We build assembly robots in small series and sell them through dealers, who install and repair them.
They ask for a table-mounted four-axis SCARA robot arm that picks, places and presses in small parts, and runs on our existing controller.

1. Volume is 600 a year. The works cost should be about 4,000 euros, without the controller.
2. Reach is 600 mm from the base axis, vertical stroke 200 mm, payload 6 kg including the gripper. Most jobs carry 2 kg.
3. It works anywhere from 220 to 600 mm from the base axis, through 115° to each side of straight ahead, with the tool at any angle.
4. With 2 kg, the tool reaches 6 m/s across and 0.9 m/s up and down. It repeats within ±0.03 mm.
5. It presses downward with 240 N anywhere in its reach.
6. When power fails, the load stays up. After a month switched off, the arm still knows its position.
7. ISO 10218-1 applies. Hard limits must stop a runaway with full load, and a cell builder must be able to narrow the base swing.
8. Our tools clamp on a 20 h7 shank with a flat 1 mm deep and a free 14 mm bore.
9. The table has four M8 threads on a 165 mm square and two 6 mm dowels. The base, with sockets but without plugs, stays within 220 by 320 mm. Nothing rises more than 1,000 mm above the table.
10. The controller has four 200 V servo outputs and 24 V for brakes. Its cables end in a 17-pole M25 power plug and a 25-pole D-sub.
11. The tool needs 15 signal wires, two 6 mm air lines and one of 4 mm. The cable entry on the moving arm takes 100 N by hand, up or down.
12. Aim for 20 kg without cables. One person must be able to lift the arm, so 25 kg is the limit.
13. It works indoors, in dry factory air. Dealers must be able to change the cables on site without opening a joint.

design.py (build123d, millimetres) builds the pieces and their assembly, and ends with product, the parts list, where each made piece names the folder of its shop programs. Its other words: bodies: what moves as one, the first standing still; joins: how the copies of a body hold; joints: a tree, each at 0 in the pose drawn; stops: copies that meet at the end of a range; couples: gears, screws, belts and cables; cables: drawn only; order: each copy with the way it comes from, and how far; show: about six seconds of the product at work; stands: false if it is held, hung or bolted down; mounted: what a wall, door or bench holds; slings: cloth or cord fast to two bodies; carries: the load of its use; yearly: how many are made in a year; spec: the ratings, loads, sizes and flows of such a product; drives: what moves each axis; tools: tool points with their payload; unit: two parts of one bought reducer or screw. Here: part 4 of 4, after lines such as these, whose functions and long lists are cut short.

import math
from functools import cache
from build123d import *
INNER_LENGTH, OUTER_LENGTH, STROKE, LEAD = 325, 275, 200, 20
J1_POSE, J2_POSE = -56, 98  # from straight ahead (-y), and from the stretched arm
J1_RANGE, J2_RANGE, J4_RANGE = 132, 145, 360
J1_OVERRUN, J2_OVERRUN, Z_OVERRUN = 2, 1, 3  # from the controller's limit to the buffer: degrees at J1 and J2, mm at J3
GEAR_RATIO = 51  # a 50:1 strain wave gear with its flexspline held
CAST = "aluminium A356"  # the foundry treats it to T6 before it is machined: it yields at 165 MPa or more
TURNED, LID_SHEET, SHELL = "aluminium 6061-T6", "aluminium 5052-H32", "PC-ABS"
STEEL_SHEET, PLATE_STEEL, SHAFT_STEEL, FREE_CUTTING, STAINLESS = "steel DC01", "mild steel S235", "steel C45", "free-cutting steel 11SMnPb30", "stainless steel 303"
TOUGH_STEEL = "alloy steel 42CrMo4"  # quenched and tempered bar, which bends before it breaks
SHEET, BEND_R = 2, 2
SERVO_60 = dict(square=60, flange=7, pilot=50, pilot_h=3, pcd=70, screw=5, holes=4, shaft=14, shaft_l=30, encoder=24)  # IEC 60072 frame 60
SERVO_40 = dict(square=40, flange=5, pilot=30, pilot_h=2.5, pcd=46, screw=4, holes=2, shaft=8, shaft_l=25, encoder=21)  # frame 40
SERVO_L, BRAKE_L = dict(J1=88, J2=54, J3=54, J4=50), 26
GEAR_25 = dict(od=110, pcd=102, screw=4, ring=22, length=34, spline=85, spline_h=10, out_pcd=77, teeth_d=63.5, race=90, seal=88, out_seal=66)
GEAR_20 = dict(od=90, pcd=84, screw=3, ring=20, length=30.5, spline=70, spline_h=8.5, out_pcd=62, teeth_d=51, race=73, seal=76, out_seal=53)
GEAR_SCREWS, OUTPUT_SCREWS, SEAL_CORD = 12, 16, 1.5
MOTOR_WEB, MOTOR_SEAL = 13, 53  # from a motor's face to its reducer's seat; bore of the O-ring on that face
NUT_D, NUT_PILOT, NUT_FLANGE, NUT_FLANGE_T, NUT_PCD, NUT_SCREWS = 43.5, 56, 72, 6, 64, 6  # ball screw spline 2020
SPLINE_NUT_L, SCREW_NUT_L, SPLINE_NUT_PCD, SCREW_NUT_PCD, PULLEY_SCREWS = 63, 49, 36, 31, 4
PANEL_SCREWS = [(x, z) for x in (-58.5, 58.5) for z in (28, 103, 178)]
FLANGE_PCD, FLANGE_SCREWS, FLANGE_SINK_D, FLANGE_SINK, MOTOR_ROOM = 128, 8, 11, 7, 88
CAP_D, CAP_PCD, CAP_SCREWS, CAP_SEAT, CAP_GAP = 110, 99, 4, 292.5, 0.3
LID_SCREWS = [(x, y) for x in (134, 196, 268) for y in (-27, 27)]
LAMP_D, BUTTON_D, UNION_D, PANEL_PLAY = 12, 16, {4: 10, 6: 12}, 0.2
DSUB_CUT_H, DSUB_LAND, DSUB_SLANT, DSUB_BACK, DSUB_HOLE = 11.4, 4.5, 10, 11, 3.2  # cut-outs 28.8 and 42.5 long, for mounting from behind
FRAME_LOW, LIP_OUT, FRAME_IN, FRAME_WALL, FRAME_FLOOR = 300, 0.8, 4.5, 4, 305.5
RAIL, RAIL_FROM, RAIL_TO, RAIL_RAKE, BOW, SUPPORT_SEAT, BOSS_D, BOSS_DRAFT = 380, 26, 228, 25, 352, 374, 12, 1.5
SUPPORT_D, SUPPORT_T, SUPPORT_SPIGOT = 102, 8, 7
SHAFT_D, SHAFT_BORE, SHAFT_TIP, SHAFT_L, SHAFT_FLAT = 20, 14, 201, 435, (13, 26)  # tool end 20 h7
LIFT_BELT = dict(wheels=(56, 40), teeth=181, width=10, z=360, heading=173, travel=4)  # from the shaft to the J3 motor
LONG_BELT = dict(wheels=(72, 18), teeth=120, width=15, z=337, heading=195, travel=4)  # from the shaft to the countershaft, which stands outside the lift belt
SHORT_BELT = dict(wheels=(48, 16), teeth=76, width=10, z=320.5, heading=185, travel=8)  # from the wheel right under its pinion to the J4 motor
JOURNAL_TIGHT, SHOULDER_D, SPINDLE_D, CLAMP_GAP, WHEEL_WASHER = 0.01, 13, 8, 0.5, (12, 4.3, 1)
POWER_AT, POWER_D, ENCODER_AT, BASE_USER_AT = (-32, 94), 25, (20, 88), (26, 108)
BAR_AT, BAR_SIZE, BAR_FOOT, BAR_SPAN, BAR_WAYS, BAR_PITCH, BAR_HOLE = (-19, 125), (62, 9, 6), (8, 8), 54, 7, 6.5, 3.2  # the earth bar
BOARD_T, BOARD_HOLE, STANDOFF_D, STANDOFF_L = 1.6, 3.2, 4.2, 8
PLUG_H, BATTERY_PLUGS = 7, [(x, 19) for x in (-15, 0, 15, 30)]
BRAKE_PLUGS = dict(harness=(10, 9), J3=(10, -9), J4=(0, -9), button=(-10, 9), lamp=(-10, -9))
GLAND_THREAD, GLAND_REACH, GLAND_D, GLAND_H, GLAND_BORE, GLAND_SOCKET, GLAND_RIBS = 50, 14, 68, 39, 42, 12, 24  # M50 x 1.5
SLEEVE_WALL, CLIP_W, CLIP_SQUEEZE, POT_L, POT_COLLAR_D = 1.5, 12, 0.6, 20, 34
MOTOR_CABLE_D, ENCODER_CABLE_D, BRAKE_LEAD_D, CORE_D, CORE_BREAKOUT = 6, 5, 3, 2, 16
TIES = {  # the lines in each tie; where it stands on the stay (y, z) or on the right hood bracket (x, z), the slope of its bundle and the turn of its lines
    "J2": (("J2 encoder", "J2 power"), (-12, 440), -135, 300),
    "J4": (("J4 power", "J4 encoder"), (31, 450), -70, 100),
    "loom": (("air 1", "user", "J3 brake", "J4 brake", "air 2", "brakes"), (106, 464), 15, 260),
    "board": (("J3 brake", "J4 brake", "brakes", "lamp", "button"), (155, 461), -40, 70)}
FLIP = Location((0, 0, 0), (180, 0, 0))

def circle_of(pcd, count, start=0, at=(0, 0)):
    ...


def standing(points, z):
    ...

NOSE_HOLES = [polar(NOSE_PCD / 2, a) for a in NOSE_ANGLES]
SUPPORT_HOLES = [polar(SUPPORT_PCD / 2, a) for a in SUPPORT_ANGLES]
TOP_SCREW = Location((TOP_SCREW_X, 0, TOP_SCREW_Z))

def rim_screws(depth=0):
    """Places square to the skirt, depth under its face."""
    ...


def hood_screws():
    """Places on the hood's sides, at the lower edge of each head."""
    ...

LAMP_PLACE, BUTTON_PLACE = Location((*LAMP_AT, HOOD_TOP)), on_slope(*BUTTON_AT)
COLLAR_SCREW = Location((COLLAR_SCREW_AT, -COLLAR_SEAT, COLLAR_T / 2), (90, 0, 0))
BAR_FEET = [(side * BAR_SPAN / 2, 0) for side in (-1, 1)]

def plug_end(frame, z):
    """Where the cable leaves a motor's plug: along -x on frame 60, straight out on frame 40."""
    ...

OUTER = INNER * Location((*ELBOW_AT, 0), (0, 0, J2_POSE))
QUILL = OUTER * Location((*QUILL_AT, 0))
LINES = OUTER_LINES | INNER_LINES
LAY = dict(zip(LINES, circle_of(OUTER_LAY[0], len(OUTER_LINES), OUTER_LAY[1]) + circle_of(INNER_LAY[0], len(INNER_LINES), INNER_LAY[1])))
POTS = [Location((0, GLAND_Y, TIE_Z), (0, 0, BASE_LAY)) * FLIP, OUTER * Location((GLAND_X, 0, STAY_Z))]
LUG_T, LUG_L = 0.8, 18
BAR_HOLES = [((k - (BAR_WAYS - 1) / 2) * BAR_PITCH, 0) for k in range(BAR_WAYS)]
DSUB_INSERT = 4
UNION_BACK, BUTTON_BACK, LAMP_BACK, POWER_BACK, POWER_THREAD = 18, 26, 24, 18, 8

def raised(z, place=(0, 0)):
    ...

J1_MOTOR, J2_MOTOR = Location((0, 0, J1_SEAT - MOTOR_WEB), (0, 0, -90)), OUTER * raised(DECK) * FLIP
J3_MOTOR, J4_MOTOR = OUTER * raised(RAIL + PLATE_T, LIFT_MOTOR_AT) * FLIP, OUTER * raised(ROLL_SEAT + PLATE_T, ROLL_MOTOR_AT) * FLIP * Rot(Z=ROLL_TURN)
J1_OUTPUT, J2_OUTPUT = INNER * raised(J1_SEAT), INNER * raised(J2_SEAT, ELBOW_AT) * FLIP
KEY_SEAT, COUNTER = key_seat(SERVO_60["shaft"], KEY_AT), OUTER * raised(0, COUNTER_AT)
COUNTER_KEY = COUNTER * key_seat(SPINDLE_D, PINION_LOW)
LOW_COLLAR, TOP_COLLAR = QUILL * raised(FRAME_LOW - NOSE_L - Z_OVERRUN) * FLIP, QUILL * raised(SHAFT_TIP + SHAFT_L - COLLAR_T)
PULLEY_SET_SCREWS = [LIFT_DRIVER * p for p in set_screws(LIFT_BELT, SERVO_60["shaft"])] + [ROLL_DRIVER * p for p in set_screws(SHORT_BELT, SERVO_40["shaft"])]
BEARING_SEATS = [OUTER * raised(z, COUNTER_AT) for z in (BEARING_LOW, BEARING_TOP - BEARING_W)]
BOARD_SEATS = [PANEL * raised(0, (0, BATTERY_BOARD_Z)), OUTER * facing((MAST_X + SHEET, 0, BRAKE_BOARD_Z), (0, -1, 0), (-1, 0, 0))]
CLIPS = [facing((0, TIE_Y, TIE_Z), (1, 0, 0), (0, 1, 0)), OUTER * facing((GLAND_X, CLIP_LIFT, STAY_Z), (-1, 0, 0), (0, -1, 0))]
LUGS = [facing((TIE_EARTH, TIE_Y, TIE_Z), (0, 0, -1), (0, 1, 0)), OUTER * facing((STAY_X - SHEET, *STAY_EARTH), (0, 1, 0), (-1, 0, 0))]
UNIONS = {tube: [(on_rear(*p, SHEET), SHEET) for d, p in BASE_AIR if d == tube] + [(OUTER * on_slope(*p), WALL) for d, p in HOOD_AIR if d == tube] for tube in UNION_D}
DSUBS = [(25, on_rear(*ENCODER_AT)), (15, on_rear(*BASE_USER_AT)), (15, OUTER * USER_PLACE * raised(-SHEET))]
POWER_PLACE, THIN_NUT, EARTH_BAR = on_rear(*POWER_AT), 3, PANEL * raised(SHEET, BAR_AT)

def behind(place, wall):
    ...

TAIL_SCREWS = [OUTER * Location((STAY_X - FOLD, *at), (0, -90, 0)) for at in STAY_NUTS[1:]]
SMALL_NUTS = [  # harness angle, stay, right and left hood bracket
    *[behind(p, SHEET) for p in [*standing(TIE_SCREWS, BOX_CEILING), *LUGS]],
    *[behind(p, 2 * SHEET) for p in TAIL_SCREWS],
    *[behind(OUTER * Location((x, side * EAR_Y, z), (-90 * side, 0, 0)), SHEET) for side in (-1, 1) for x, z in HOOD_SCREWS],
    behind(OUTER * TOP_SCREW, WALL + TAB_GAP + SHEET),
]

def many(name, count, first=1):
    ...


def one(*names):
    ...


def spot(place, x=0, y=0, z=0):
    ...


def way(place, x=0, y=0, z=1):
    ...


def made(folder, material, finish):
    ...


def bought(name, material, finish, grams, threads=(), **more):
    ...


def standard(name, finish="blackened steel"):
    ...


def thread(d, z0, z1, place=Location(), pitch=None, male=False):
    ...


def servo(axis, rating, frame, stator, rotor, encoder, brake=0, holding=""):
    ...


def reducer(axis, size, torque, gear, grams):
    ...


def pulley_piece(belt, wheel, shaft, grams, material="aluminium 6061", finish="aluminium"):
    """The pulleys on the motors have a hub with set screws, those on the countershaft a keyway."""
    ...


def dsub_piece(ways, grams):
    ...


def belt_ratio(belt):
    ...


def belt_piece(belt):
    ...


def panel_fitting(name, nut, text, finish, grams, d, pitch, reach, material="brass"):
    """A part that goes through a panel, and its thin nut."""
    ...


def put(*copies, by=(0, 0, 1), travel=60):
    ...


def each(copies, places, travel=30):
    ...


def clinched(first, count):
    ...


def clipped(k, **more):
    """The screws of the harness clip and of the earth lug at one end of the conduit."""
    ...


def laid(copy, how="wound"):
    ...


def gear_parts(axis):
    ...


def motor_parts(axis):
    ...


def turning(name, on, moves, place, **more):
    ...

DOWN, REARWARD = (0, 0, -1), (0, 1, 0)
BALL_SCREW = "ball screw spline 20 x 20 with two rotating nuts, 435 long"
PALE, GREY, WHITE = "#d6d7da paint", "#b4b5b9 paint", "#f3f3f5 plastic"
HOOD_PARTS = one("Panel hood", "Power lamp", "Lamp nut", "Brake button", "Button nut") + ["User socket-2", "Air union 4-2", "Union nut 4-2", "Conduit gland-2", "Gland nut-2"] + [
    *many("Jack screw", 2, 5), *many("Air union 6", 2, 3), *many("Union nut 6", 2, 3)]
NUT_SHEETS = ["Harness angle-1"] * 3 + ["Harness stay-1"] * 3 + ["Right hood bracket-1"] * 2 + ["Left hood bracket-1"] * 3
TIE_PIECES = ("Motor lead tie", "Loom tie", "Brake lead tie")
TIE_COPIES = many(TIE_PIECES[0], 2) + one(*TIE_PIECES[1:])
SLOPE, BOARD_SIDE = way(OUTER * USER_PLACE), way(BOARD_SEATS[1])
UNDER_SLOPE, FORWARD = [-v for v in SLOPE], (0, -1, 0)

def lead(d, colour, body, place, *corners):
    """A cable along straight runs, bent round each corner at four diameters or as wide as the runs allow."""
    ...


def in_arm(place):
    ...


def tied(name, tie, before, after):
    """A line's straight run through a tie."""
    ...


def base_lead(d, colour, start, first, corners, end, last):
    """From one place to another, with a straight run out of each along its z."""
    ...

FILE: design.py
def arm_lead(name, colour, start, first, steps, end, last):
    """The same in the outer arm, where a step is a corner, or a tie with the straight runs before and after it."""
    corners = [p for step in steps for p in (tied(name, *step) if step[0] in TIES else [step])]
    return lead(LINES.get(name, BRAKE_LEAD_D), colour, "outer arm", OUTER, spot(start), spot(start, z=first), *corners, spot(end, z=last), spot(end))


def earth_core(axis):
    """Where the green and yellow core leaves a motor cable's jacket, short of the power socket."""
    pin = POWER_PINS[axis]
    out = (pin.position - (POWER_PLACE * raised(-POWER_BACK)).position).normalized()
    return Location(Plane((pin * raised(CORE_BREAKOUT)).position + out * MOTOR_CABLE_D / 2, z_dir=out))


POWER, SIGNAL, EARTH, BRAKE, AIR = "#e07818 rubber", "#2f7d3b rubber", "#b5c425 rubber", "black rubber", "#2f7fd0 plastic"
POWER_PINS = {name: POWER_PLACE * raised(-POWER_BACK, p) * FLIP for name, p in zip(("J1", "brakes", "earth", "J4", "J3", "J2"), circle_of(15, 6))}
BAR_PORTS = [EARTH_BAR * raised(BAR_FOOT[1] + 1, hole) for hole in BAR_HOLES]
ENCODER_PINS = [DSUBS[0][1] * raised(-DSUB_BACK, (x, 0)) * FLIP for x in (15, 10.5, 6, 2, -2, -6, -10.5, -15)]
BASE_USER, HOOD_USER = (place * raised(-DSUB_BACK) * FLIP for _, place in DSUBS[1:])
AIR_PORTS = {tube: [place * raised(-UNION_BACK) * FLIP for place, _ in UNIONS[tube]] for tube in UNIONS}
LUG_ENDS = [lug * Location((LUG_L, 0, 2.5), (0, 90, 0)) for lug in LUGS]
BRAKE_SOCKETS = {name: in_arm(BOARD_SEATS[1]) * raised(STANDOFF_L + BOARD_T + PLUG_H, p) for name, p in BRAKE_PLUGS.items()}
MOTOR_PLUGS = {  # power, encoder, brake
    axis: [motor * plug_end(frame, z - SERVO_L[axis]) for z in (10, -brake - frame["encoder"] / 2, -brake / 2)] for axis, motor, frame, brake in (
        ("J1", J1_MOTOR, SERVO_60, 0), ("J2", in_arm(J2_MOTOR), SERVO_60, 0), ("J3", in_arm(J3_MOTOR), SERVO_60, BRAKE_L), ("J4", in_arm(J4_MOTOR), SERVO_40, BRAKE_L))}
HARNESS = {  # colour; in the base, a loop of slack that lets the rear panel be drawn out; in the arm, no free run of more than 100 mm
    "J2 power": (POWER, (12, [(20, 107, 41), (-24, 107, 54)], POWER_PINS["J2"], 35), (10, [("J2", 12, 18)], MOTOR_PLUGS["J2"][0], 31)),
    "J3 power": (POWER, (86, [(5, 105, 48)], POWER_PINS["J3"], 76), (18, [], MOTOR_PLUGS["J3"][0], 13)),
    "J4 power": (POWER, (126, [(-38, 87, 57)], POWER_PINS["J4"], 26), (4, [("J4", 5, 4)], MOTOR_PLUGS["J4"][0], 13)),
    "J2 encoder": (SIGNAL, (14, [(-11, 122, 30), (15, 133, 22)], ENCODER_PINS[2], 12), (8, [("J2", 9, 2), (-30, -31, 422)], MOTOR_PLUGS["J2"][1], 12)),
    "J3 encoder": (SIGNAL, (10, [(15, 94, 31), (22, 126, 34)], ENCODER_PINS[5], 8), (36, [], MOTOR_PLUGS["J3"][1], 8)),
    "J4 encoder": (SIGNAL, (3, [(-27, 134, 38), (0, 145, 17)], ENCODER_PINS[7], 13), (3, [("J4", 3, 7)], MOTOR_PLUGS["J4"][1], 6)),
    "user": ("grey rubber", (17, [(6, 126, 46), (49, 134, 60)], BASE_USER, 12), (7, [(44, -17, 462), (81, -28, 461), ("loom", 5, 7)], in_arm(HOOD_USER), 10)),
    "air 1": (AIR, (12, [(22, 150, 96), (2, 108, 79)], AIR_PORTS[6][0], 18), (15, [(71, -31, 469), ("loom", 6, 8)], in_arm(AIR_PORTS[6][2]), 3)),
    "air 2": (AIR, (8, [(-13, 151, 74), (-57, 139, 90)], AIR_PORTS[6][1], 16), (11, [(72, -38, 451), ("loom", 7, 20)], in_arm(AIR_PORTS[6][3]), 9)),
    "air 3": (AIR, (80, [(37, 140, 78)], AIR_PORTS[4][0], 11), (20, [(64, -20, 490)], in_arm(AIR_PORTS[4][1]), 8)),
    "brakes": (BRAKE, (133, [(-8, 144, 13)], POWER_PINS["brakes"], 11), (6, [(45, -9, 474), (71, -24, 465), ("loom", 6, 4), (129, -2, 468), ("board", 7, 3)], BRAKE_SOCKETS["harness"], 4)),
    "earth": (EARTH, (37, [(-8, 128, 52), (-1, 148, 56)], BAR_PORTS[5], 13), (7, [], in_arm(LUG_ENDS[1]), 29)),
}
EARTH_CORES = {"J4": (10, [(-46, 158, 107)], 10), "J3": (5, [], 9), "J2": (4, [], 10), "J1": (6, [], 9)}
CELL_LEADS = [(5, [], ENCODER_PINS[6], 19), (5, [], ENCODER_PINS[4], 21), (13, [], ENCODER_PINS[3], 6), (7, [], ENCODER_PINS[1], 10)]
CABLES = [
    *[base_lead(LINES[name], colour, POTS[0] * raised(POT_L / 2, LAY[name]), *route) for name, (colour, route, _) in HARNESS.items()],
    *[arm_lead(name, colour, in_arm(POTS[1]) * raised(-POT_L / 2, LAY[name]) * FLIP, *route) for name, (colour, _, route) in HARNESS.items()],
    base_lead(MOTOR_CABLE_D, POWER, MOTOR_PLUGS["J1"][0], 13, [(-16, 89, 1), (-28, 119, 39)], POWER_PINS["J1"], 35),
    base_lead(ENCODER_CABLE_D, SIGNAL, MOTOR_PLUGS["J1"][1], 13, [(25, 54, 7), (25, 109, 13)], ENCODER_PINS[0], 10),
    base_lead(LINES["earth"], EARTH, POWER_PINS["earth"], 11, [(-50, 144, 91)], BAR_PORTS[0], 12),
    *[base_lead(CORE_D, EARTH, earth_core(axis), first, corners, port, last) for (axis, (first, corners, last)), port in zip(EARTH_CORES.items(), BAR_PORTS[1:])],
    base_lead(LINES["earth"], EARTH, LUG_ENDS[0], 7, [(-11, 117, 61), (0, 128, 50)], BAR_PORTS[6], 11),
    *[base_lead(CORE_D, "red rubber", BOARD_SEATS[0] * raised(STANDOFF_L + BOARD_T + PLUG_H, plug), *route) for plug, route in zip(BATTERY_PLUGS, CELL_LEADS)],
    arm_lead("J3 brake", BRAKE, MOTOR_PLUGS["J3"][2], 16, [(62, -32, 435), ("loom", 3, 18), ("board", 6, 3)], BRAKE_SOCKETS["J3"], 5),
    arm_lead("J4 brake", BRAKE, MOTOR_PLUGS["J4"][2], 15, [(66, -27, 435), ("loom", 3, 13), ("board", 4, 3)], BRAKE_SOCKETS["J4"], 7),
    arm_lead("button", BRAKE, behind(BUTTON_PLACE, BUTTON_BACK), 8, [(124, -22, 481), ("board", 4, 18)], BRAKE_SOCKETS["button"], 6),
    arm_lead("lamp", BRAKE, behind(LAMP_PLACE, LAMP_BACK), 7, [("board", 15, 10)], BRAKE_SOCKETS["lamp"], 6),
]

product = {
    "name": "Four-axis SCARA robot, 600 mm reach",
    "yearly": 600,
    "pieces": {
        "Pedestal": made("pedestal", CAST, PALE),
        "Floor lid": made("floor_lid", LID_SHEET, "aluminium"),
        "Shoulder flange": made("shoulder_flange", TURNED, "aluminium"),
        "Stop post": made("stop_post", TOUGH_STEEL, "blackened steel"),
        "Shoulder stop pin": made("shoulder_pin", TOUGH_STEEL, "blackened steel"),
        "Elbow stop pin": made("elbow_pin", TOUGH_STEEL, "zinc steel"),
        "End washer": made("end_washer", FREE_CUTTING, "blackened steel"),
        "Inner arm": made("inner_arm", CAST, GREY),
        "Shoulder cap": made("shoulder_cap", LID_SHEET, GREY),
        "Arm lid": made("arm_lid", LID_SHEET, GREY),
        "Elbow ring": made("elbow_ring", TURNED, "aluminium"),
        "Outer arm frame": made("frame", CAST, PALE),
        "Nose": made("nose", TURNED, PALE),
        "Nut support": made("nut_support", TURNED, "aluminium"),
        "Stop cap": made("stop_cap", TURNED, "aluminium"),
        "Roll pulley": made("roll_pulley", TURNED, "aluminium"),
        "Lift pulley": made("lift_pulley", TURNED, "aluminium"),
        "Stop collar": made("stop_collar", STAINLESS, "stainless steel"),
        "Lift motor plate": made("lift_plate", PLATE_STEEL, "zinc steel"),
        "Roll motor plate": made("roll_plate", PLATE_STEEL, "zinc steel"),
        "Bearing housing": made("bearing_housing", TURNED, "aluminium"),
        "Bearing spacer": made("bearing_spacer", TURNED, "aluminium"),
        "Countershaft": made("countershaft", SHAFT_STEEL, "bright steel"),
        "Left hood bracket": made("left_bracket", STEEL_SHEET, "zinc steel"),
        "Right hood bracket": made("right_bracket", STEEL_SHEET, "zinc steel"),
        "Harness stay": made("harness_stay", STEEL_SHEET, "zinc steel"),
        "Harness angle": made("harness_angle", STEEL_SHEET, "zinc steel"),
        "Rear panel": made("rear_panel", LID_SHEET, PALE),
        "Cover": made("cover", SHELL, WHITE),
        "Panel hood": made("hood", SHELL, WHITE),
        "Battery board": made("battery_board", "FR4", "green"),
        "Brake board": made("brake_board", "FR4", "green"),
        **servo("J1", "400 W, 1.27 N m, 2.8 A", SERVO_60, 830, 330, 90),
        **servo("J2", "200 W, 0.64 N m, 1.6 A", SERVO_60, 510, 240, 90),
        **servo("J3", "200 W, 0.64 N m, 1.6 A", SERVO_60, 510, 240, 90, 360, "7 W, 1.3 N m"),
        **servo("J4", "100 W, 0.32 N m, 1.1 A", SERVO_40, 320, 130, 50, 170, "6 W, 0.32 N m"),
        **reducer("J1", 25, 39, GEAR_25, (125, 430, 420, 175, 160)),
        **reducer("J2", 20, 25, GEAR_20, (75, 260, 265, 105, 105)),
        "Shaft": bought(BALL_SCREW, "bearing steel", "chrome", 530),
        "Spline nut": bought(BALL_SCREW, "bearing steel", "bright steel", 330, [thread(5, SPLINE_NUT_L, SPLINE_NUT_L - 9, p) for p in standing(circle_of(SPLINE_NUT_PCD, PULLEY_SCREWS), 0)]),
        "Spline nut flange": bought(BALL_SCREW, "bearing steel", "grey steel", 150),
        "Screw nut": bought(BALL_SCREW, "bearing steel", "bright steel", 330, [thread(5, 0, 9, p) for p in standing(circle_of(SCREW_NUT_PCD, PULLEY_SCREWS), 0)]),
        "Screw nut flange": bought(BALL_SCREW, "bearing steel", "grey steel", 150),
        "J3 motor pulley": pulley_piece(LIFT_BELT, 1, SERVO_60["shaft"], 44),
        "J4 motor pulley": pulley_piece(SHORT_BELT, 1, SERVO_40["shaft"], 8),
        "Countershaft wheel": pulley_piece(SHORT_BELT, 0, SPINDLE_D, 58),
        "Countershaft pinion": pulley_piece(LONG_BELT, 1, SPINDLE_D, 27, SHAFT_STEEL, "blackened steel"),
        "Lift belt": belt_piece(LIFT_BELT),
        "Long roll belt": belt_piece(LONG_BELT),
        "Short roll belt": belt_piece(SHORT_BELT),
        "Bearing inner ring": standard("BEARING 6900", "bright steel"),
        "Bearing outer ring": standard("BEARING 6900", "bright steel"),
        "Circlip": bought("bore circlip DIN 472 22 x 1, groove 23 x 1.1", "spring steel", "blackened spring steel", 1),
        "Key": bought("parallel key DIN6885 A 5 x 5 x 20, steel C45", "steel C45", "bright steel", 3.7),
        "Countershaft key": bought("parallel key DIN6885 A 2 x 2 x 20, steel C45", "steel C45", "bright steel", 0.6),
        "Wheel washer": bought("large washer ISO7093 M4, 12 x 1", "zinc steel", "zinc steel", 0.8),
        "Snap ring": bought("round wire snap ring DIN 7993 A20, on a shaft 20, wire 2", "spring steel", "blackened spring steel", 1.44),
        "Motor seal": standard(f"ORING {MOTOR_SEAL}x{SEAL_CORD}", "black rubber"),
        "Post buffer": bought("polyurethane buffer sleeve 36 x 24 x 37, 90 Shore A", "TPU", "black rubber", 25),
        "Elbow buffer": bought("polyurethane buffer sleeve 24 x 10.5, stepped bore 14 and 8.5, 90 Shore A", "TPU", "light grey rubber", 4.5),
        "Cushion": bought("polyurethane damping washer 36 x 24 x 5", "TPU", "light grey rubber", 3.4),
        "Conduit": bought("corrugated polyurethane robot conduit, NW 48, 54.5 outside, 1 m", "TPU", "#38383a plastic", 240, flexible=True),
        "Harness": bought("robot cable harness in a polyurethane sleeve 30 mm, with a potted strain relief at each end: 9 cables for 300 V, 3 air tubes", "TPU", "#38383a plastic", 470, flexible=True),
        "Conduit gland": bought("swivel conduit fitting NW 48, M50 x 1.5", "PA6", "#2e2a22 plastic", 55, [thread(GLAND_THREAD, 0, -GLAND_REACH, pitch=1.5, male=True)]),
        "Gland nut": bought("round lock nut M50 x 1.5", "PA6", "black plastic", 7, [thread(GLAND_THREAD, 0, 7, pitch=1.5)]),
        "Harness clip": bought("cable clip, rubber lined, for a 30 mm bundle, one M5 screw", "zinc steel", "zinc steel", 13),
        **{name: bought("push-mount cable tie 3.6 x 150, nylon, for a 4.8 hole in 2 mm sheet", "PA6", "black plastic", 1, flexible=True) for name in TIE_PIECES},
        "Earth bar": bought("earth terminal bar, brass 6 x 9, 7 screw terminals for 0.5 to 4 mm2, on two M4 feet", "brass", "nickel", 36,
                            [thread(4, 0, BAR_FOOT[1], p) for p in standing(BAR_FEET, 0)]),
        "Earth lug": bought("bare ring terminal 1.5 to 2.5 mm2, M4, for one earth wire", "copper, tinned", "tin", 0.8),
        "Earth washer": bought("spring lock washer M4, DIN 127 B, 4.1 x 7.6 x 0.9", "zinc steel", "zinc steel", 0.2),
        **panel_fitting("Power lamp", "Lamp nut", "signal lamp 12 mm, LED, 24 V 20 mA", "#e8892b plastic", 8, LAMP_D, 0.75, 12, "PC"),
        **panel_fitting("Brake button", "Button nut", "push button 16 mm, one normally open contact, 24 V 2 A", "stainless steel", 18, BUTTON_D, 1, 15, "stainless steel"),
        **panel_fitting("Air union 6", "Union nut 6", "push-in bulkhead union for 6 mm tube, 10 bar", "nickel", 16, UNION_D[6], 1, 14),
        **panel_fitting("Air union 4", "Union nut 4", "push-in bulkhead union for 4 mm tube, 10 bar", "nickel", 12, UNION_D[4], 1, 14),
        **panel_fitting("Power socket", "Socket nut", "circular power connector, M25 panel thread, rear mounting, 17 poles with earth, keyed, 250 V 9 A", "nickel", 70, POWER_D, 1.5, -POWER_THREAD, "zinc"),
        "Encoder socket": dsub_piece(25, 12),
        "User socket": dsub_piece(15, 9),
        "Jack screw": bought("D-sub jack screw M3 x 6", "brass", "nickel", 1, [thread(3, 0, -SHEET - DSUB_INSERT, male=True)]),
        "Clinch nut": standard("CLINCH M5", "zinc steel"),
        "Small clinch nut": standard("CLINCH M4", "zinc steel"),
        "Standoff": standard("STANDOFF M3x8", "zinc steel"),
        "Flange dowel": standard("ISO2338 6x16", "bright steel"),
        "Output dowel": standard("ISO2338 3x14", "bright steel"),
        # All screws in metal are set with medium threadlocker, but for the earth screws and those of panels and covers. The blackened ones are of class 12.9.
        "Washer": standard("ISO7089 M4", "zinc steel"),
        "Set screw": standard("ISO4026 M4x4"),
        **{name: standard("ISO10642 M3x8", "stainless steel") for name in ("Floor screw", "Cap screw", "Lid screw")},
        **{name: standard(f"ISO7380 {size}", "stainless steel") for name, size in {
            "Rim screw": "M4x10", "Top screw": "M4x8", "Hood screw": "M4x8", "Panel screw": "M4x10", "Angle screw": "M4x12", "Earth bar screw": "M4x8"}.items()},
        **{name: standard(f"ISO4762 {size}", "stainless steel") for name, size in {"Nose screw": "M4x12", "Collar screw": "M4x12", "Shoulder pin screw": "M6x65"}.items()},
        **{name: standard(f"ISO4762 {size}") for name, size in {
            "Flange screw": "M6x25", "Elbow stop screw": "M8x30", "Arm motor screw": "M5x14", "End screw": "M5x16", "J1 reducer screw": "M4x30", "J1 output screw": "M4x35",
            "J2 reducer screw": "M3x30", "J2 output screw": "M3x30", "Roll pulley screw": "M5x16", "Lift pulley screw": "M5x14", "Support screw": "M4x16",
            "Nut flange screw": "M4x12", "Plate screw": "M4x12", "J3 motor screw": "M5x12", "J4 motor screw": "M4x10", "Housing screw": "M4x16", "Bracket screw": "M4x8",
            "Stop cap screw": "M4x20", "Wheel screw": "M4x8", "Tail screw": "M4x8", "Board screw": "M3x6", "Clip screw": "M5x8", "Earth screw": "M4x8"}.items()},
    },
    "bodies": {
        "base": ["Pedestal-1"],
        "J1 rotor": one("J1 rotor", "Key", "J1 wave generator", "End washer", "End screw"),
        "inner arm": [
            *one("Inner arm", "J1 bearing inner ring", "J1 circular spline", "J1 output seal", "Shoulder cap", "Arm lid", "Shoulder stop pin", "Shoulder pin screw", "Elbow ring",
                 "J2 bearing inner ring", "J2 circular spline", "J2 output seal"),
            *one("Conduit", "Harness"),  # they are fast to the base and the outer arm, and only span this link
            *many("J1 output screw", OUTPUT_SCREWS), *many("J2 output screw", OUTPUT_SCREWS), *many("Cap screw", CAP_SCREWS), *many("Lid screw", len(LID_SCREWS)),
            *many("Elbow stop screw", 2), *many("Output dowel", 2)],
        "outer arm": [
            *one("Outer arm frame", "J2 stator", "J2 encoder", "J2 flexspline", "J2 bearing outer ring", "J2 flexspline seal", "Elbow stop pin", "Elbow buffer", "Nose", "Spline nut flange",
                 "Nut support", "Screw nut flange", "Stop cap", "Lift motor plate", "Roll motor plate", "J3 stator", "J3 brake", "J3 encoder", "J4 stator", "J4 brake", "J4 encoder",
                 "Bearing housing", "Bearing spacer", "Circlip", "Lift belt", "Long roll belt", "Short roll belt", "Left hood bracket", "Right hood bracket", "Harness stay", "Cover", "Brake board"),
            *many("Arm motor screw", 4, 5), *many("J2 reducer screw", GEAR_SCREWS), *many("Nose screw", len(NOSE_HOLES)), *many("Support screw", len(SUPPORT_HOLES)),
            *many("Nut flange screw", NUT_SCREWS), *many("Stop cap screw", NUT_SCREWS), *many("Cushion", 2),
            *many("Washer", 9), *many("Plate screw", 6), *many("J3 motor screw", 4), *many("J4 motor screw", 2), *many("Housing screw", 3),
            *many("Bearing outer ring", 2), *many("Bracket screw", 4), *many("Rim screw", 2), *many("Hood screw", 4), *many("Standoff", 4, 5), *many("Board screw", 4, 5),
            "Clinch nut-2", "Harness clip-2", "Clip screw-2", "Earth lug-2", "Earth washer-2", "Earth screw-2", "Motor seal-2", "Top screw-1", *many("Tail screw", 2),
            *many("Small clinch nut", 8, 4), *TIE_COPIES, *HOOD_PARTS],
        "J2 rotor": ["J2 rotor-1", "Key-2", "J2 wave generator-1", "End washer-2", "End screw-2"],
        "spline nut": [*one("Spline nut", "Roll pulley"), *many("Roll pulley screw", PULLEY_SCREWS)],
        "shaft": ["Shaft-1", "Snap ring-1", *many("Stop collar", 2), *many("Collar screw", 2)],
        "screw nut": [*one("Screw nut", "Lift pulley"), *many("Lift pulley screw", PULLEY_SCREWS)],
        "J3 rotor": [*one("J3 rotor", "J3 motor pulley"), "Key-3", *many("Set screw", 2)],
        "countershaft": [*one("Countershaft", "Countershaft wheel", "Countershaft pinion", "Countershaft key", "Wheel washer", "Wheel screw"), *many("Bearing inner ring", 2)],
        "J4 rotor": [*one("J4 rotor", "J4 motor pulley"), *many("Set screw", 2, 3)],
    },
    "joins": [
        ["Flange dowel-1", "Pedestal-1", "press"], ["Clinch nut-1", "Harness angle-1", "press"], ["Clinch nut-2", "Harness stay-1", "press"],
        *[[nut, sheet, "press"] for nut, sheet in zip(many("Small clinch nut", len(SMALL_NUTS)), NUT_SHEETS)],
        ["Shoulder stop pin-1", "Inner arm-1", "press"], ["Elbow stop pin-1", "Outer arm frame-1", "press"],
        *[[post, "Pedestal-1", "press"] for post in many("Stop post", 2)], *[[dowel, "Inner arm-1", "press"] for dowel in many("Output dowel", 2)],
        *[[f"Post buffer-{k}", f"Stop post-{k}", "glue"] for k in (1, 2)], ["Elbow buffer-1", "Elbow stop pin-1", "glue"], ["Cushion-1", "Nose-1", "glue"], ["Cushion-2", "Stop cap-1", "glue"],
        *[[ring, "Countershaft-1", "press"] for ring in many("Bearing inner ring", 2)],
        *[[collar, "Shaft-1", "clamp"] for collar in many("Stop collar", 2)], ["Snap ring-1", "Shaft-1", "snap"],
        *[["Conduit-1", gland, "snap"] for gland in many("Conduit gland", 2)],
        *[["Harness-1", clip, "clamp"] for clip in many("Harness clip", 2)],
        *[[tie, sheet, "snap"] for tie, sheet in zip(TIE_COPIES, ["Harness stay-1"] + ["Right hood bracket-1"] * 3)],
        *[[standoff, sheet, "press"] for standoff, sheet in zip(many("Standoff", 8), ["Rear panel-1"] * 4 + ["Left hood bracket-1"] * 2 + ["Right hood bracket-1"] * 2)],
    ],
    # The ranges of J1, J2 and J4 are the controller's; the buffers of J1 and J2 meet their stops J1_OVERRUN and J2_OVERRUN further on. J3 works from 0 to -STROKE.
    # Keep-out zone: the controller keeps the shaft's axis out of the strip behind the column, 200 wide and 250 deep from J1, where the box and the conduit stand.
    # It cuts the elbow's inward fold short once J1 is beyond 90 degrees.
    "joints": [
        turning("J1", "base", "inner arm", J1_OUTPUT, range=[-J1_RANGE - J1_POSE, J1_RANGE - J1_POSE]),
        turning("J2", "inner arm", "outer arm", J2_OUTPUT, range=[-J2_RANGE - J2_POSE, J2_RANGE - J2_POSE]),
        turning("J4", "outer arm", "spline nut", QUILL * raised(FRAME_LOW), range=[-J4_RANGE, J4_RANGE]),
        {"name": "J3", "type": "slide", "on": "spline nut", "moves": "shaft", "at": spot(QUILL, z=FRAME_LOW), "axis": [0, 0, 1], "range": [-STROKE - Z_OVERRUN, Z_OVERRUN]},
        turning("J1 motor", "base", "J1 rotor", J1_MOTOR),
        turning("J2 motor", "outer arm", "J2 rotor", J2_MOTOR),
        turning("lift nut", "spline nut", "screw nut", QUILL * raised(SUPPORT_SEAT + SUPPORT_T)),
        turning("J3 motor", "outer arm", "J3 rotor", J3_MOTOR),
        turning("roll countershaft", "outer arm", "countershaft", BEARING_SEATS[0]),
        turning("J4 motor", "outer arm", "J4 rotor", J4_MOTOR),
    ],
    "stops": [{"joint": "J3", "at": Z_OVERRUN, "between": ["Stop collar-1", "Cushion-1"]}, {"joint": "J3", "at": -STROKE - Z_OVERRUN, "between": ["Stop collar-2", "Cushion-2"]}],
    "couples": [
        {"follows": "J1 motor", "drive": "J1", "ratio": GEAR_RATIO, "between": ["J1 wave generator-1", "J1 circular spline-1"], "unit": True},
        {"follows": "J2 motor", "drive": "J2", "ratio": -GEAR_RATIO, "between": ["J2 wave generator-1", "J2 circular spline-1"], "unit": True},
        # The screw nut's angle is counted from the spline nut's: it turns once with each turn of J4, to keep the height, and once more for each LEAD of J3.
        # Its belt thus runs past J4, and the J3 motor turns with that joint too, as its drive says.
        {"follows": "lift nut", "drive": "J3", "ratio": -360 / LEAD, "between": ["Screw nut-1", "Shaft-1"], "unit": True},
        {"follows": "J3 motor", "drive": "lift nut", "ratio": belt_ratio(LIFT_BELT), "between": ["J3 motor pulley-1", "Lift pulley-1"], "belt": "Lift belt-1"},
        {"follows": "roll countershaft", "drive": "J4", "ratio": belt_ratio(LONG_BELT), "between": ["Countershaft pinion-1", "Roll pulley-1"], "belt": "Long roll belt-1"},
        {"follows": "J4 motor", "drive": "roll countershaft", "ratio": belt_ratio(SHORT_BELT), "between": ["J4 motor pulley-1", "Countershaft wheel-1"], "belt": "Short roll belt-1"},
    ],

    "drives": [
        {"joint": "J1", "by": one("J1 stator", "J1 rotor"), "rated": 39, "peak": 98, "speed": 420},
        {"joint": "J2", "by": one("J2 stator", "J2 rotor"), "rated": 25, "peak": 56, "speed": 600},
        {"joint": "J3", "by": one("J3 stator", "J3 rotor"), "rated": 240, "peak": 720, "speed": 1100, "brake": True, "with": "J4"},
        {"joint": "J4", "by": one("J4 stator", "J4 rotor"), "rated": 3.4, "peak": 10, "speed": 2000, "brake": True},
    ],
    "tools": [{"on": "Shaft-1", "at": spot(QUILL, z=SHAFT_TIP), "payload_kg": 6}],
    "slings": [["Conduit-1", "base", "outer arm"], ["Harness-1", "base", "outer arm"]],
    # Rails, all from the controller's cabinet, through the power and encoder sockets of the rear panel:
    #   four servo drives, 200 V three-phase, each on an orange cable 4 x 0.75 mm2 to its motor: J1 2.2 A (5.5 peak), J2 1.6 A (3.7), J3 1.6 A (4.8), J4 1.1 A (3.3)
    #   5 V, 0.15 A and serial data from each drive on a green cable to its encoder; the battery board adds 3.4 V, 50 uA, fused, on a red pair to each
    #   24 V, 0.75 A on the black four-core cable to the brake board: 24 V, 0 V, brake output (a relay contact; coils of J3 0.29 A and J4 0.25 A), lamp output (20 mA);
    #   the button frees both brakes by hand. Both are needed to hold the load: with only one nut held, the shaft would screw itself down.
    #   earth: one wire of 1.5 mm2 from the power socket's earth pole to the earth bar. The bar's other six terminals take one wire each: the earth cores of the four
    #   motor cables, which leave their jackets short of the socket, and the wires to the lug in the base and to the lug in the outer arm.
    #   The socket's 17 poles thus take 17 wires: 12 phases, 4 of the brake cable, 1 earth. The grey cable (15 wires, 1 A) and the blue tubes (7 bar) go through to the tool.
    # The two-channel stop button and guard inputs are the controller's: they take the torque off all drives and drop the brake output.
    # Each drive limits its motor to the currents above and trips on overload; those of J1 and J2 are set to the reducers' rated and peak torques.
    # The twelve lines run unbroken through the harness's sleeve in the conduit, and their pull and twist end in its two clamped plugs; they are drawn only up to these
    "cables": CABLES,
    "order": [
        {"group": "pedestal", "steps": [put("Pedestal-1"), put("Floor lid-1", by=DOWN), put(many("Floor screw", 4), by=DOWN)]},
        put("@pedestal"),
        put("Flange dowel-1", many("Stop post", 2), travel=90),
        put(many("Post buffer", 2)),
        {"group": "shoulder drive", "steps": [
            put(motor_parts("J1")), put("Key-1", by=way(J1_MOTOR * KEY_SEAT), travel=50), put("Motor seal-1"), put("Shoulder flange-1"),
            put(many("Arm motor screw", 4), by=DOWN, travel=140), put("J1 flexspline seal-1"), put(gear_parts("J1")), put(many("J1 reducer screw", GEAR_SCREWS)),
            put("End washer-1"), put("End screw-1")]},
        put("@shoulder drive", travel=130),
        put(many("Flange screw", FLANGE_SCREWS), "J1 output seal-1", travel=90),
        {"group": "inner arm", "steps": [
            put("Inner arm-1"), put("Shoulder stop pin-1", "Output dowel-1", by=DOWN), put("Shoulder pin screw-1", many("Elbow stop screw", 2), "Output dowel-2", travel=90),
            put("Elbow ring-1")]},
        put("@inner arm"),
        put(many("J1 output screw", OUTPUT_SCREWS)),
        put("Shoulder cap-1"),
        put(many("Cap screw", CAP_SCREWS)),
        {"group": "elbow motor", "steps": [put(motor_parts("J2")), put("Key-2", by=way(J2_MOTOR * KEY_SEAT), travel=50)]},
        {"group": "spline nut", "steps": [
            put("Nose-1"), put("Cushion-1", by=DOWN), put(one("Spline nut", "Spline nut flange"), travel=70), put(many("Nut flange screw", NUT_SCREWS)), put("Roll pulley-1"),
            put(many("Roll pulley screw", PULLEY_SCREWS))]},
        {"group": "screw nut", "steps": [
            put("Nut support-1"), put(one("Screw nut", "Screw nut flange")), put("Stop cap-1"), put(many("Stop cap screw", NUT_SCREWS), "Cushion-2"),
            put("Lift pulley-1", by=DOWN), put(many("Lift pulley screw", PULLEY_SCREWS), by=DOWN)]},
        {"group": "spindle", "steps": [
            put("Countershaft-1"), put(one("Bearing inner ring", "Bearing outer ring"), by=DOWN), put("Bearing spacer-1"), put("Bearing inner ring-2", "Bearing outer ring-2")]},
        {"group": "countershaft", "steps": [
            put("Bearing housing-1"), put("@spindle", travel=80), laid("Circlip-1", "opened"), put("Countershaft key-1", by=way(COUNTER_KEY), travel=50),
            *(put(copy, by=DOWN) for copy in one("Countershaft pinion", "Countershaft wheel", "Wheel washer", "Wheel screw"))]},
        {"group": "lift motor", "steps": [
            put(motor_parts("J3"), "J3 brake-1"), put("Key-3", by=way(J3_MOTOR * KEY_SEAT), travel=50), put("Lift motor plate-1", by=DOWN), put(many("J3 motor screw", 4), travel=130),
            put("J3 motor pulley-1", by=DOWN), *each(many("Set screw", 2), PULLEY_SET_SCREWS[:2], 90)]},
        {"group": "roll motor", "steps": [
            put(motor_parts("J4"), "J4 brake-1"), put("Roll motor plate-1", by=DOWN), put(many("J4 motor screw", 2), travel=110), put("J4 motor pulley-1", by=DOWN),
            *each(many("Set screw", 2, 3), PULLEY_SET_SCREWS[2:], 100)]},
        {"group": "left bracket", "steps": [put("Left hood bracket-1"), *clinched(9, 3), put(many("Standoff", 2, 5), by=way(OUTER, 1, 0, 0))]},
        {"group": "right bracket", "steps": [
            put("Right hood bracket-1"), *clinched(7, 2), put(many("Standoff", 2, 7), by=way(OUTER, 1, 0, 0)), put(TIE_COPIES[1:], by=way(OUTER, 0, 1, 0), travel=20)]},
        {"group": "bracket", "steps": [
            put("@left bracket", "@right bracket"), put("Brake board-1", by=BOARD_SIDE, travel=110), put(many("Board screw", 4, 5), by=BOARD_SIDE, travel=110)]},
        {"group": "stay", "steps": [put("Harness stay-1"), *clinched(4, 3), put("Clinch nut-2", by=way(CLIPS[1], z=-1)), put(TIE_COPIES[0], by=way(OUTER, 1, 0, 0), travel=20)]},
        {"group": "outer arm", "steps": [
            put("Outer arm frame-1"), put("Elbow stop pin-1", travel=100), put("Motor seal-2"), put("@elbow motor"), put(many("Arm motor screw", 4, 5), travel=140),
            put("J2 flexspline seal-1", by=DOWN), put(gear_parts("J2"), by=DOWN),
            put(many("J2 reducer screw", GEAR_SCREWS), "End washer-2", "Elbow buffer-1", by=DOWN), put("End screw-2", "J2 output seal-1", by=DOWN),
            put("@spline nut", by=DOWN), put(many("Nose screw", len(NOSE_HOLES)), by=DOWN),
            # The belts are endless, and none is linked with another's shafts. Both roll belts hang on the countershaft as it is lowered, the long one sliding down
            # over the flangeless roll pulley; each motor's pulley is dipped into its loop with the plate slid forward. They are laid in one by one
            put("@countershaft", travel=90), laid("Long roll belt-1"), put(many("Washer", 3)), put(many("Housing screw", 3)),
            laid("Short roll belt-1"), put("@roll motor", travel=110), put(many("Washer", 3, 4), travel=130), put(many("Plate screw", 3), travel=130),
            # The lift belt is pushed in under the housing's plate, beside the countershaft.
            laid("Lift belt-1"), put("@screw nut"),
            # The nuts come on sleeves that keep their balls in; the shaft pushes these out, and is screwed through the upper nut
            put("Shaft-1", by=DOWN, travel=400), put("Stop collar-1", by=DOWN), put("Collar screw-1", by=way(LOW_COLLAR * COLLAR_SCREW)),
            # The shaft is run through its stroke, so that the support settles in line; only then is the support screwed down, and the lift belt drawn tight.
            put(many("Support screw", len(SUPPORT_HOLES))),
            put("@lift motor", travel=110), put(many("Washer", 3, 7), travel=130), put(many("Plate screw", 3, 4), travel=130),
            put("@stay", travel=260), put("@bracket", travel=260), put(many("Bracket screw", 4), travel=300), put(many("Tail screw", 2), by=way(TAIL_SCREWS[0]))]},
        put("@outer arm"),
        put(many("J2 output screw", OUTPUT_SCREWS), by=DOWN, travel=90),
        put("Arm lid-1", by=DOWN),
        put(many("Lid screw", len(LID_SCREWS)), by=DOWN),
        put("Stop collar-2"),
        put("Snap ring-1"),  # the collar is slid down meanwhile, and drawn back up over the ring
        put("Collar screw-2", by=way(TOP_COLLAR * COLLAR_SCREW)),
        put("Cover-1", travel=340),
        # The cable set is made up and tested on a bench, and changed as one. The panel connectors are the harness's own, crimped on beforehand:
        # they pass the glands lengthwise and are screwed to the hood and the rear panel from behind.
        {"group": "cable set", "steps": [
            put("Panel hood-1"), put("Conduit gland-2", "Power lamp-1"), put("Gland nut-2", "Lamp nut-1", by=DOWN),
            put("Brake button-1", many("Air union 6", 2, 3), "Air union 4-2", by=SLOPE), put("Button nut-1", many("Union nut 6", 2, 3), "Union nut 4-2", by=UNDER_SLOPE),
            put("Conduit-1", travel=40), put("Conduit gland-1", by=DOWN), laid("Harness-1", "threaded"), put("Harness clip-2", by=DOWN),
            put("User socket-2", by=UNDER_SLOPE), put(many("Jack screw", 2, 5), by=SLOPE)]},
        put("@cable set", travel=80),
        *each(many("Hood screw", 4), [OUTER * p for p in hood_screws()]),
        *({"put": [copy], "path": [[0, 0, -30], [0, 100, 0]]} for copy in one("Gland nut", "Harness clip")),
        {"group": "angle", "steps": [put("Harness angle-1"), *clinched(1, 3), put("Clinch nut-1", by=way(CLIPS[0], z=-1))]},
        {"put": ["@angle"], "path": [[0, 0, -45], [0, 110, 0]]},
        put(many("Angle screw", 2), travel=120),
        *clipped(1),
        *clipped(2, aside={"Cover-1": [0, 0, 230]}),  # the cover is slid up the conduit while the leads are clipped, tied and plugged in
        *each([*many("Rim screw", 2), "Top screw-1"], [OUTER * p for p in [*rim_screws(), TOP_SCREW]]),
        {"group": "rear panel", "steps": [
            put("Rear panel-1"), put(many("Standoff", 4), many("Air union 6", 2), "Air union 4-1", by=REARWARD),
            put("Power socket-1", "Encoder socket-1", "User socket-1", many("Union nut 6", 2), "Union nut 4-1", "Battery board-1", "Earth bar-1", by=FORWARD, travel=80),
            put(many("Jack screw", 4), "Socket nut-1", many("Earth bar screw", 2), by=REARWARD), put(many("Board screw", 4), by=FORWARD, travel=80)]},
        put("@rear panel", by=REARWARD, travel=80),
        put(many("Panel screw", len(PANEL_SCREWS)), by=REARWARD),
    ],
    "show": [
        {"move": {"J3": -170}, "seconds": 0.6},
        {"move": {"J3": -10}, "seconds": 0.6},
        {"move": {"J1": 85, "J2": -50, "J4": 180}, "seconds": 1.5},
        {"move": {"J3": -190}, "seconds": 0.6},
        {"move": {"J4": 360}, "seconds": 0.5},
        {"move": {"J3": 0}, "seconds": 0.6},
        {"move": {"J1": 0, "J2": 0, "J4": 0}, "seconds": 1.6},
    ],
    "stands": False,
    "mounted": ["Pedestal-1"],
    "carries": [{"on": ["Shaft-1"], "newtons": 60}],
    "spec": {
        "grams": 20000,
        "loads": [  # the push of the tool; a hand on the conduit's gland
            {"on": "Shaft-1", "newtons": 240, "way": [0, 0, 1], "at": spot(QUILL, z=SHAFT_TIP)},
            *[{"on": "Conduit gland-2", "newtons": 100, "way": [0, 0, up]} for up in (1, -1)]],
    },
}
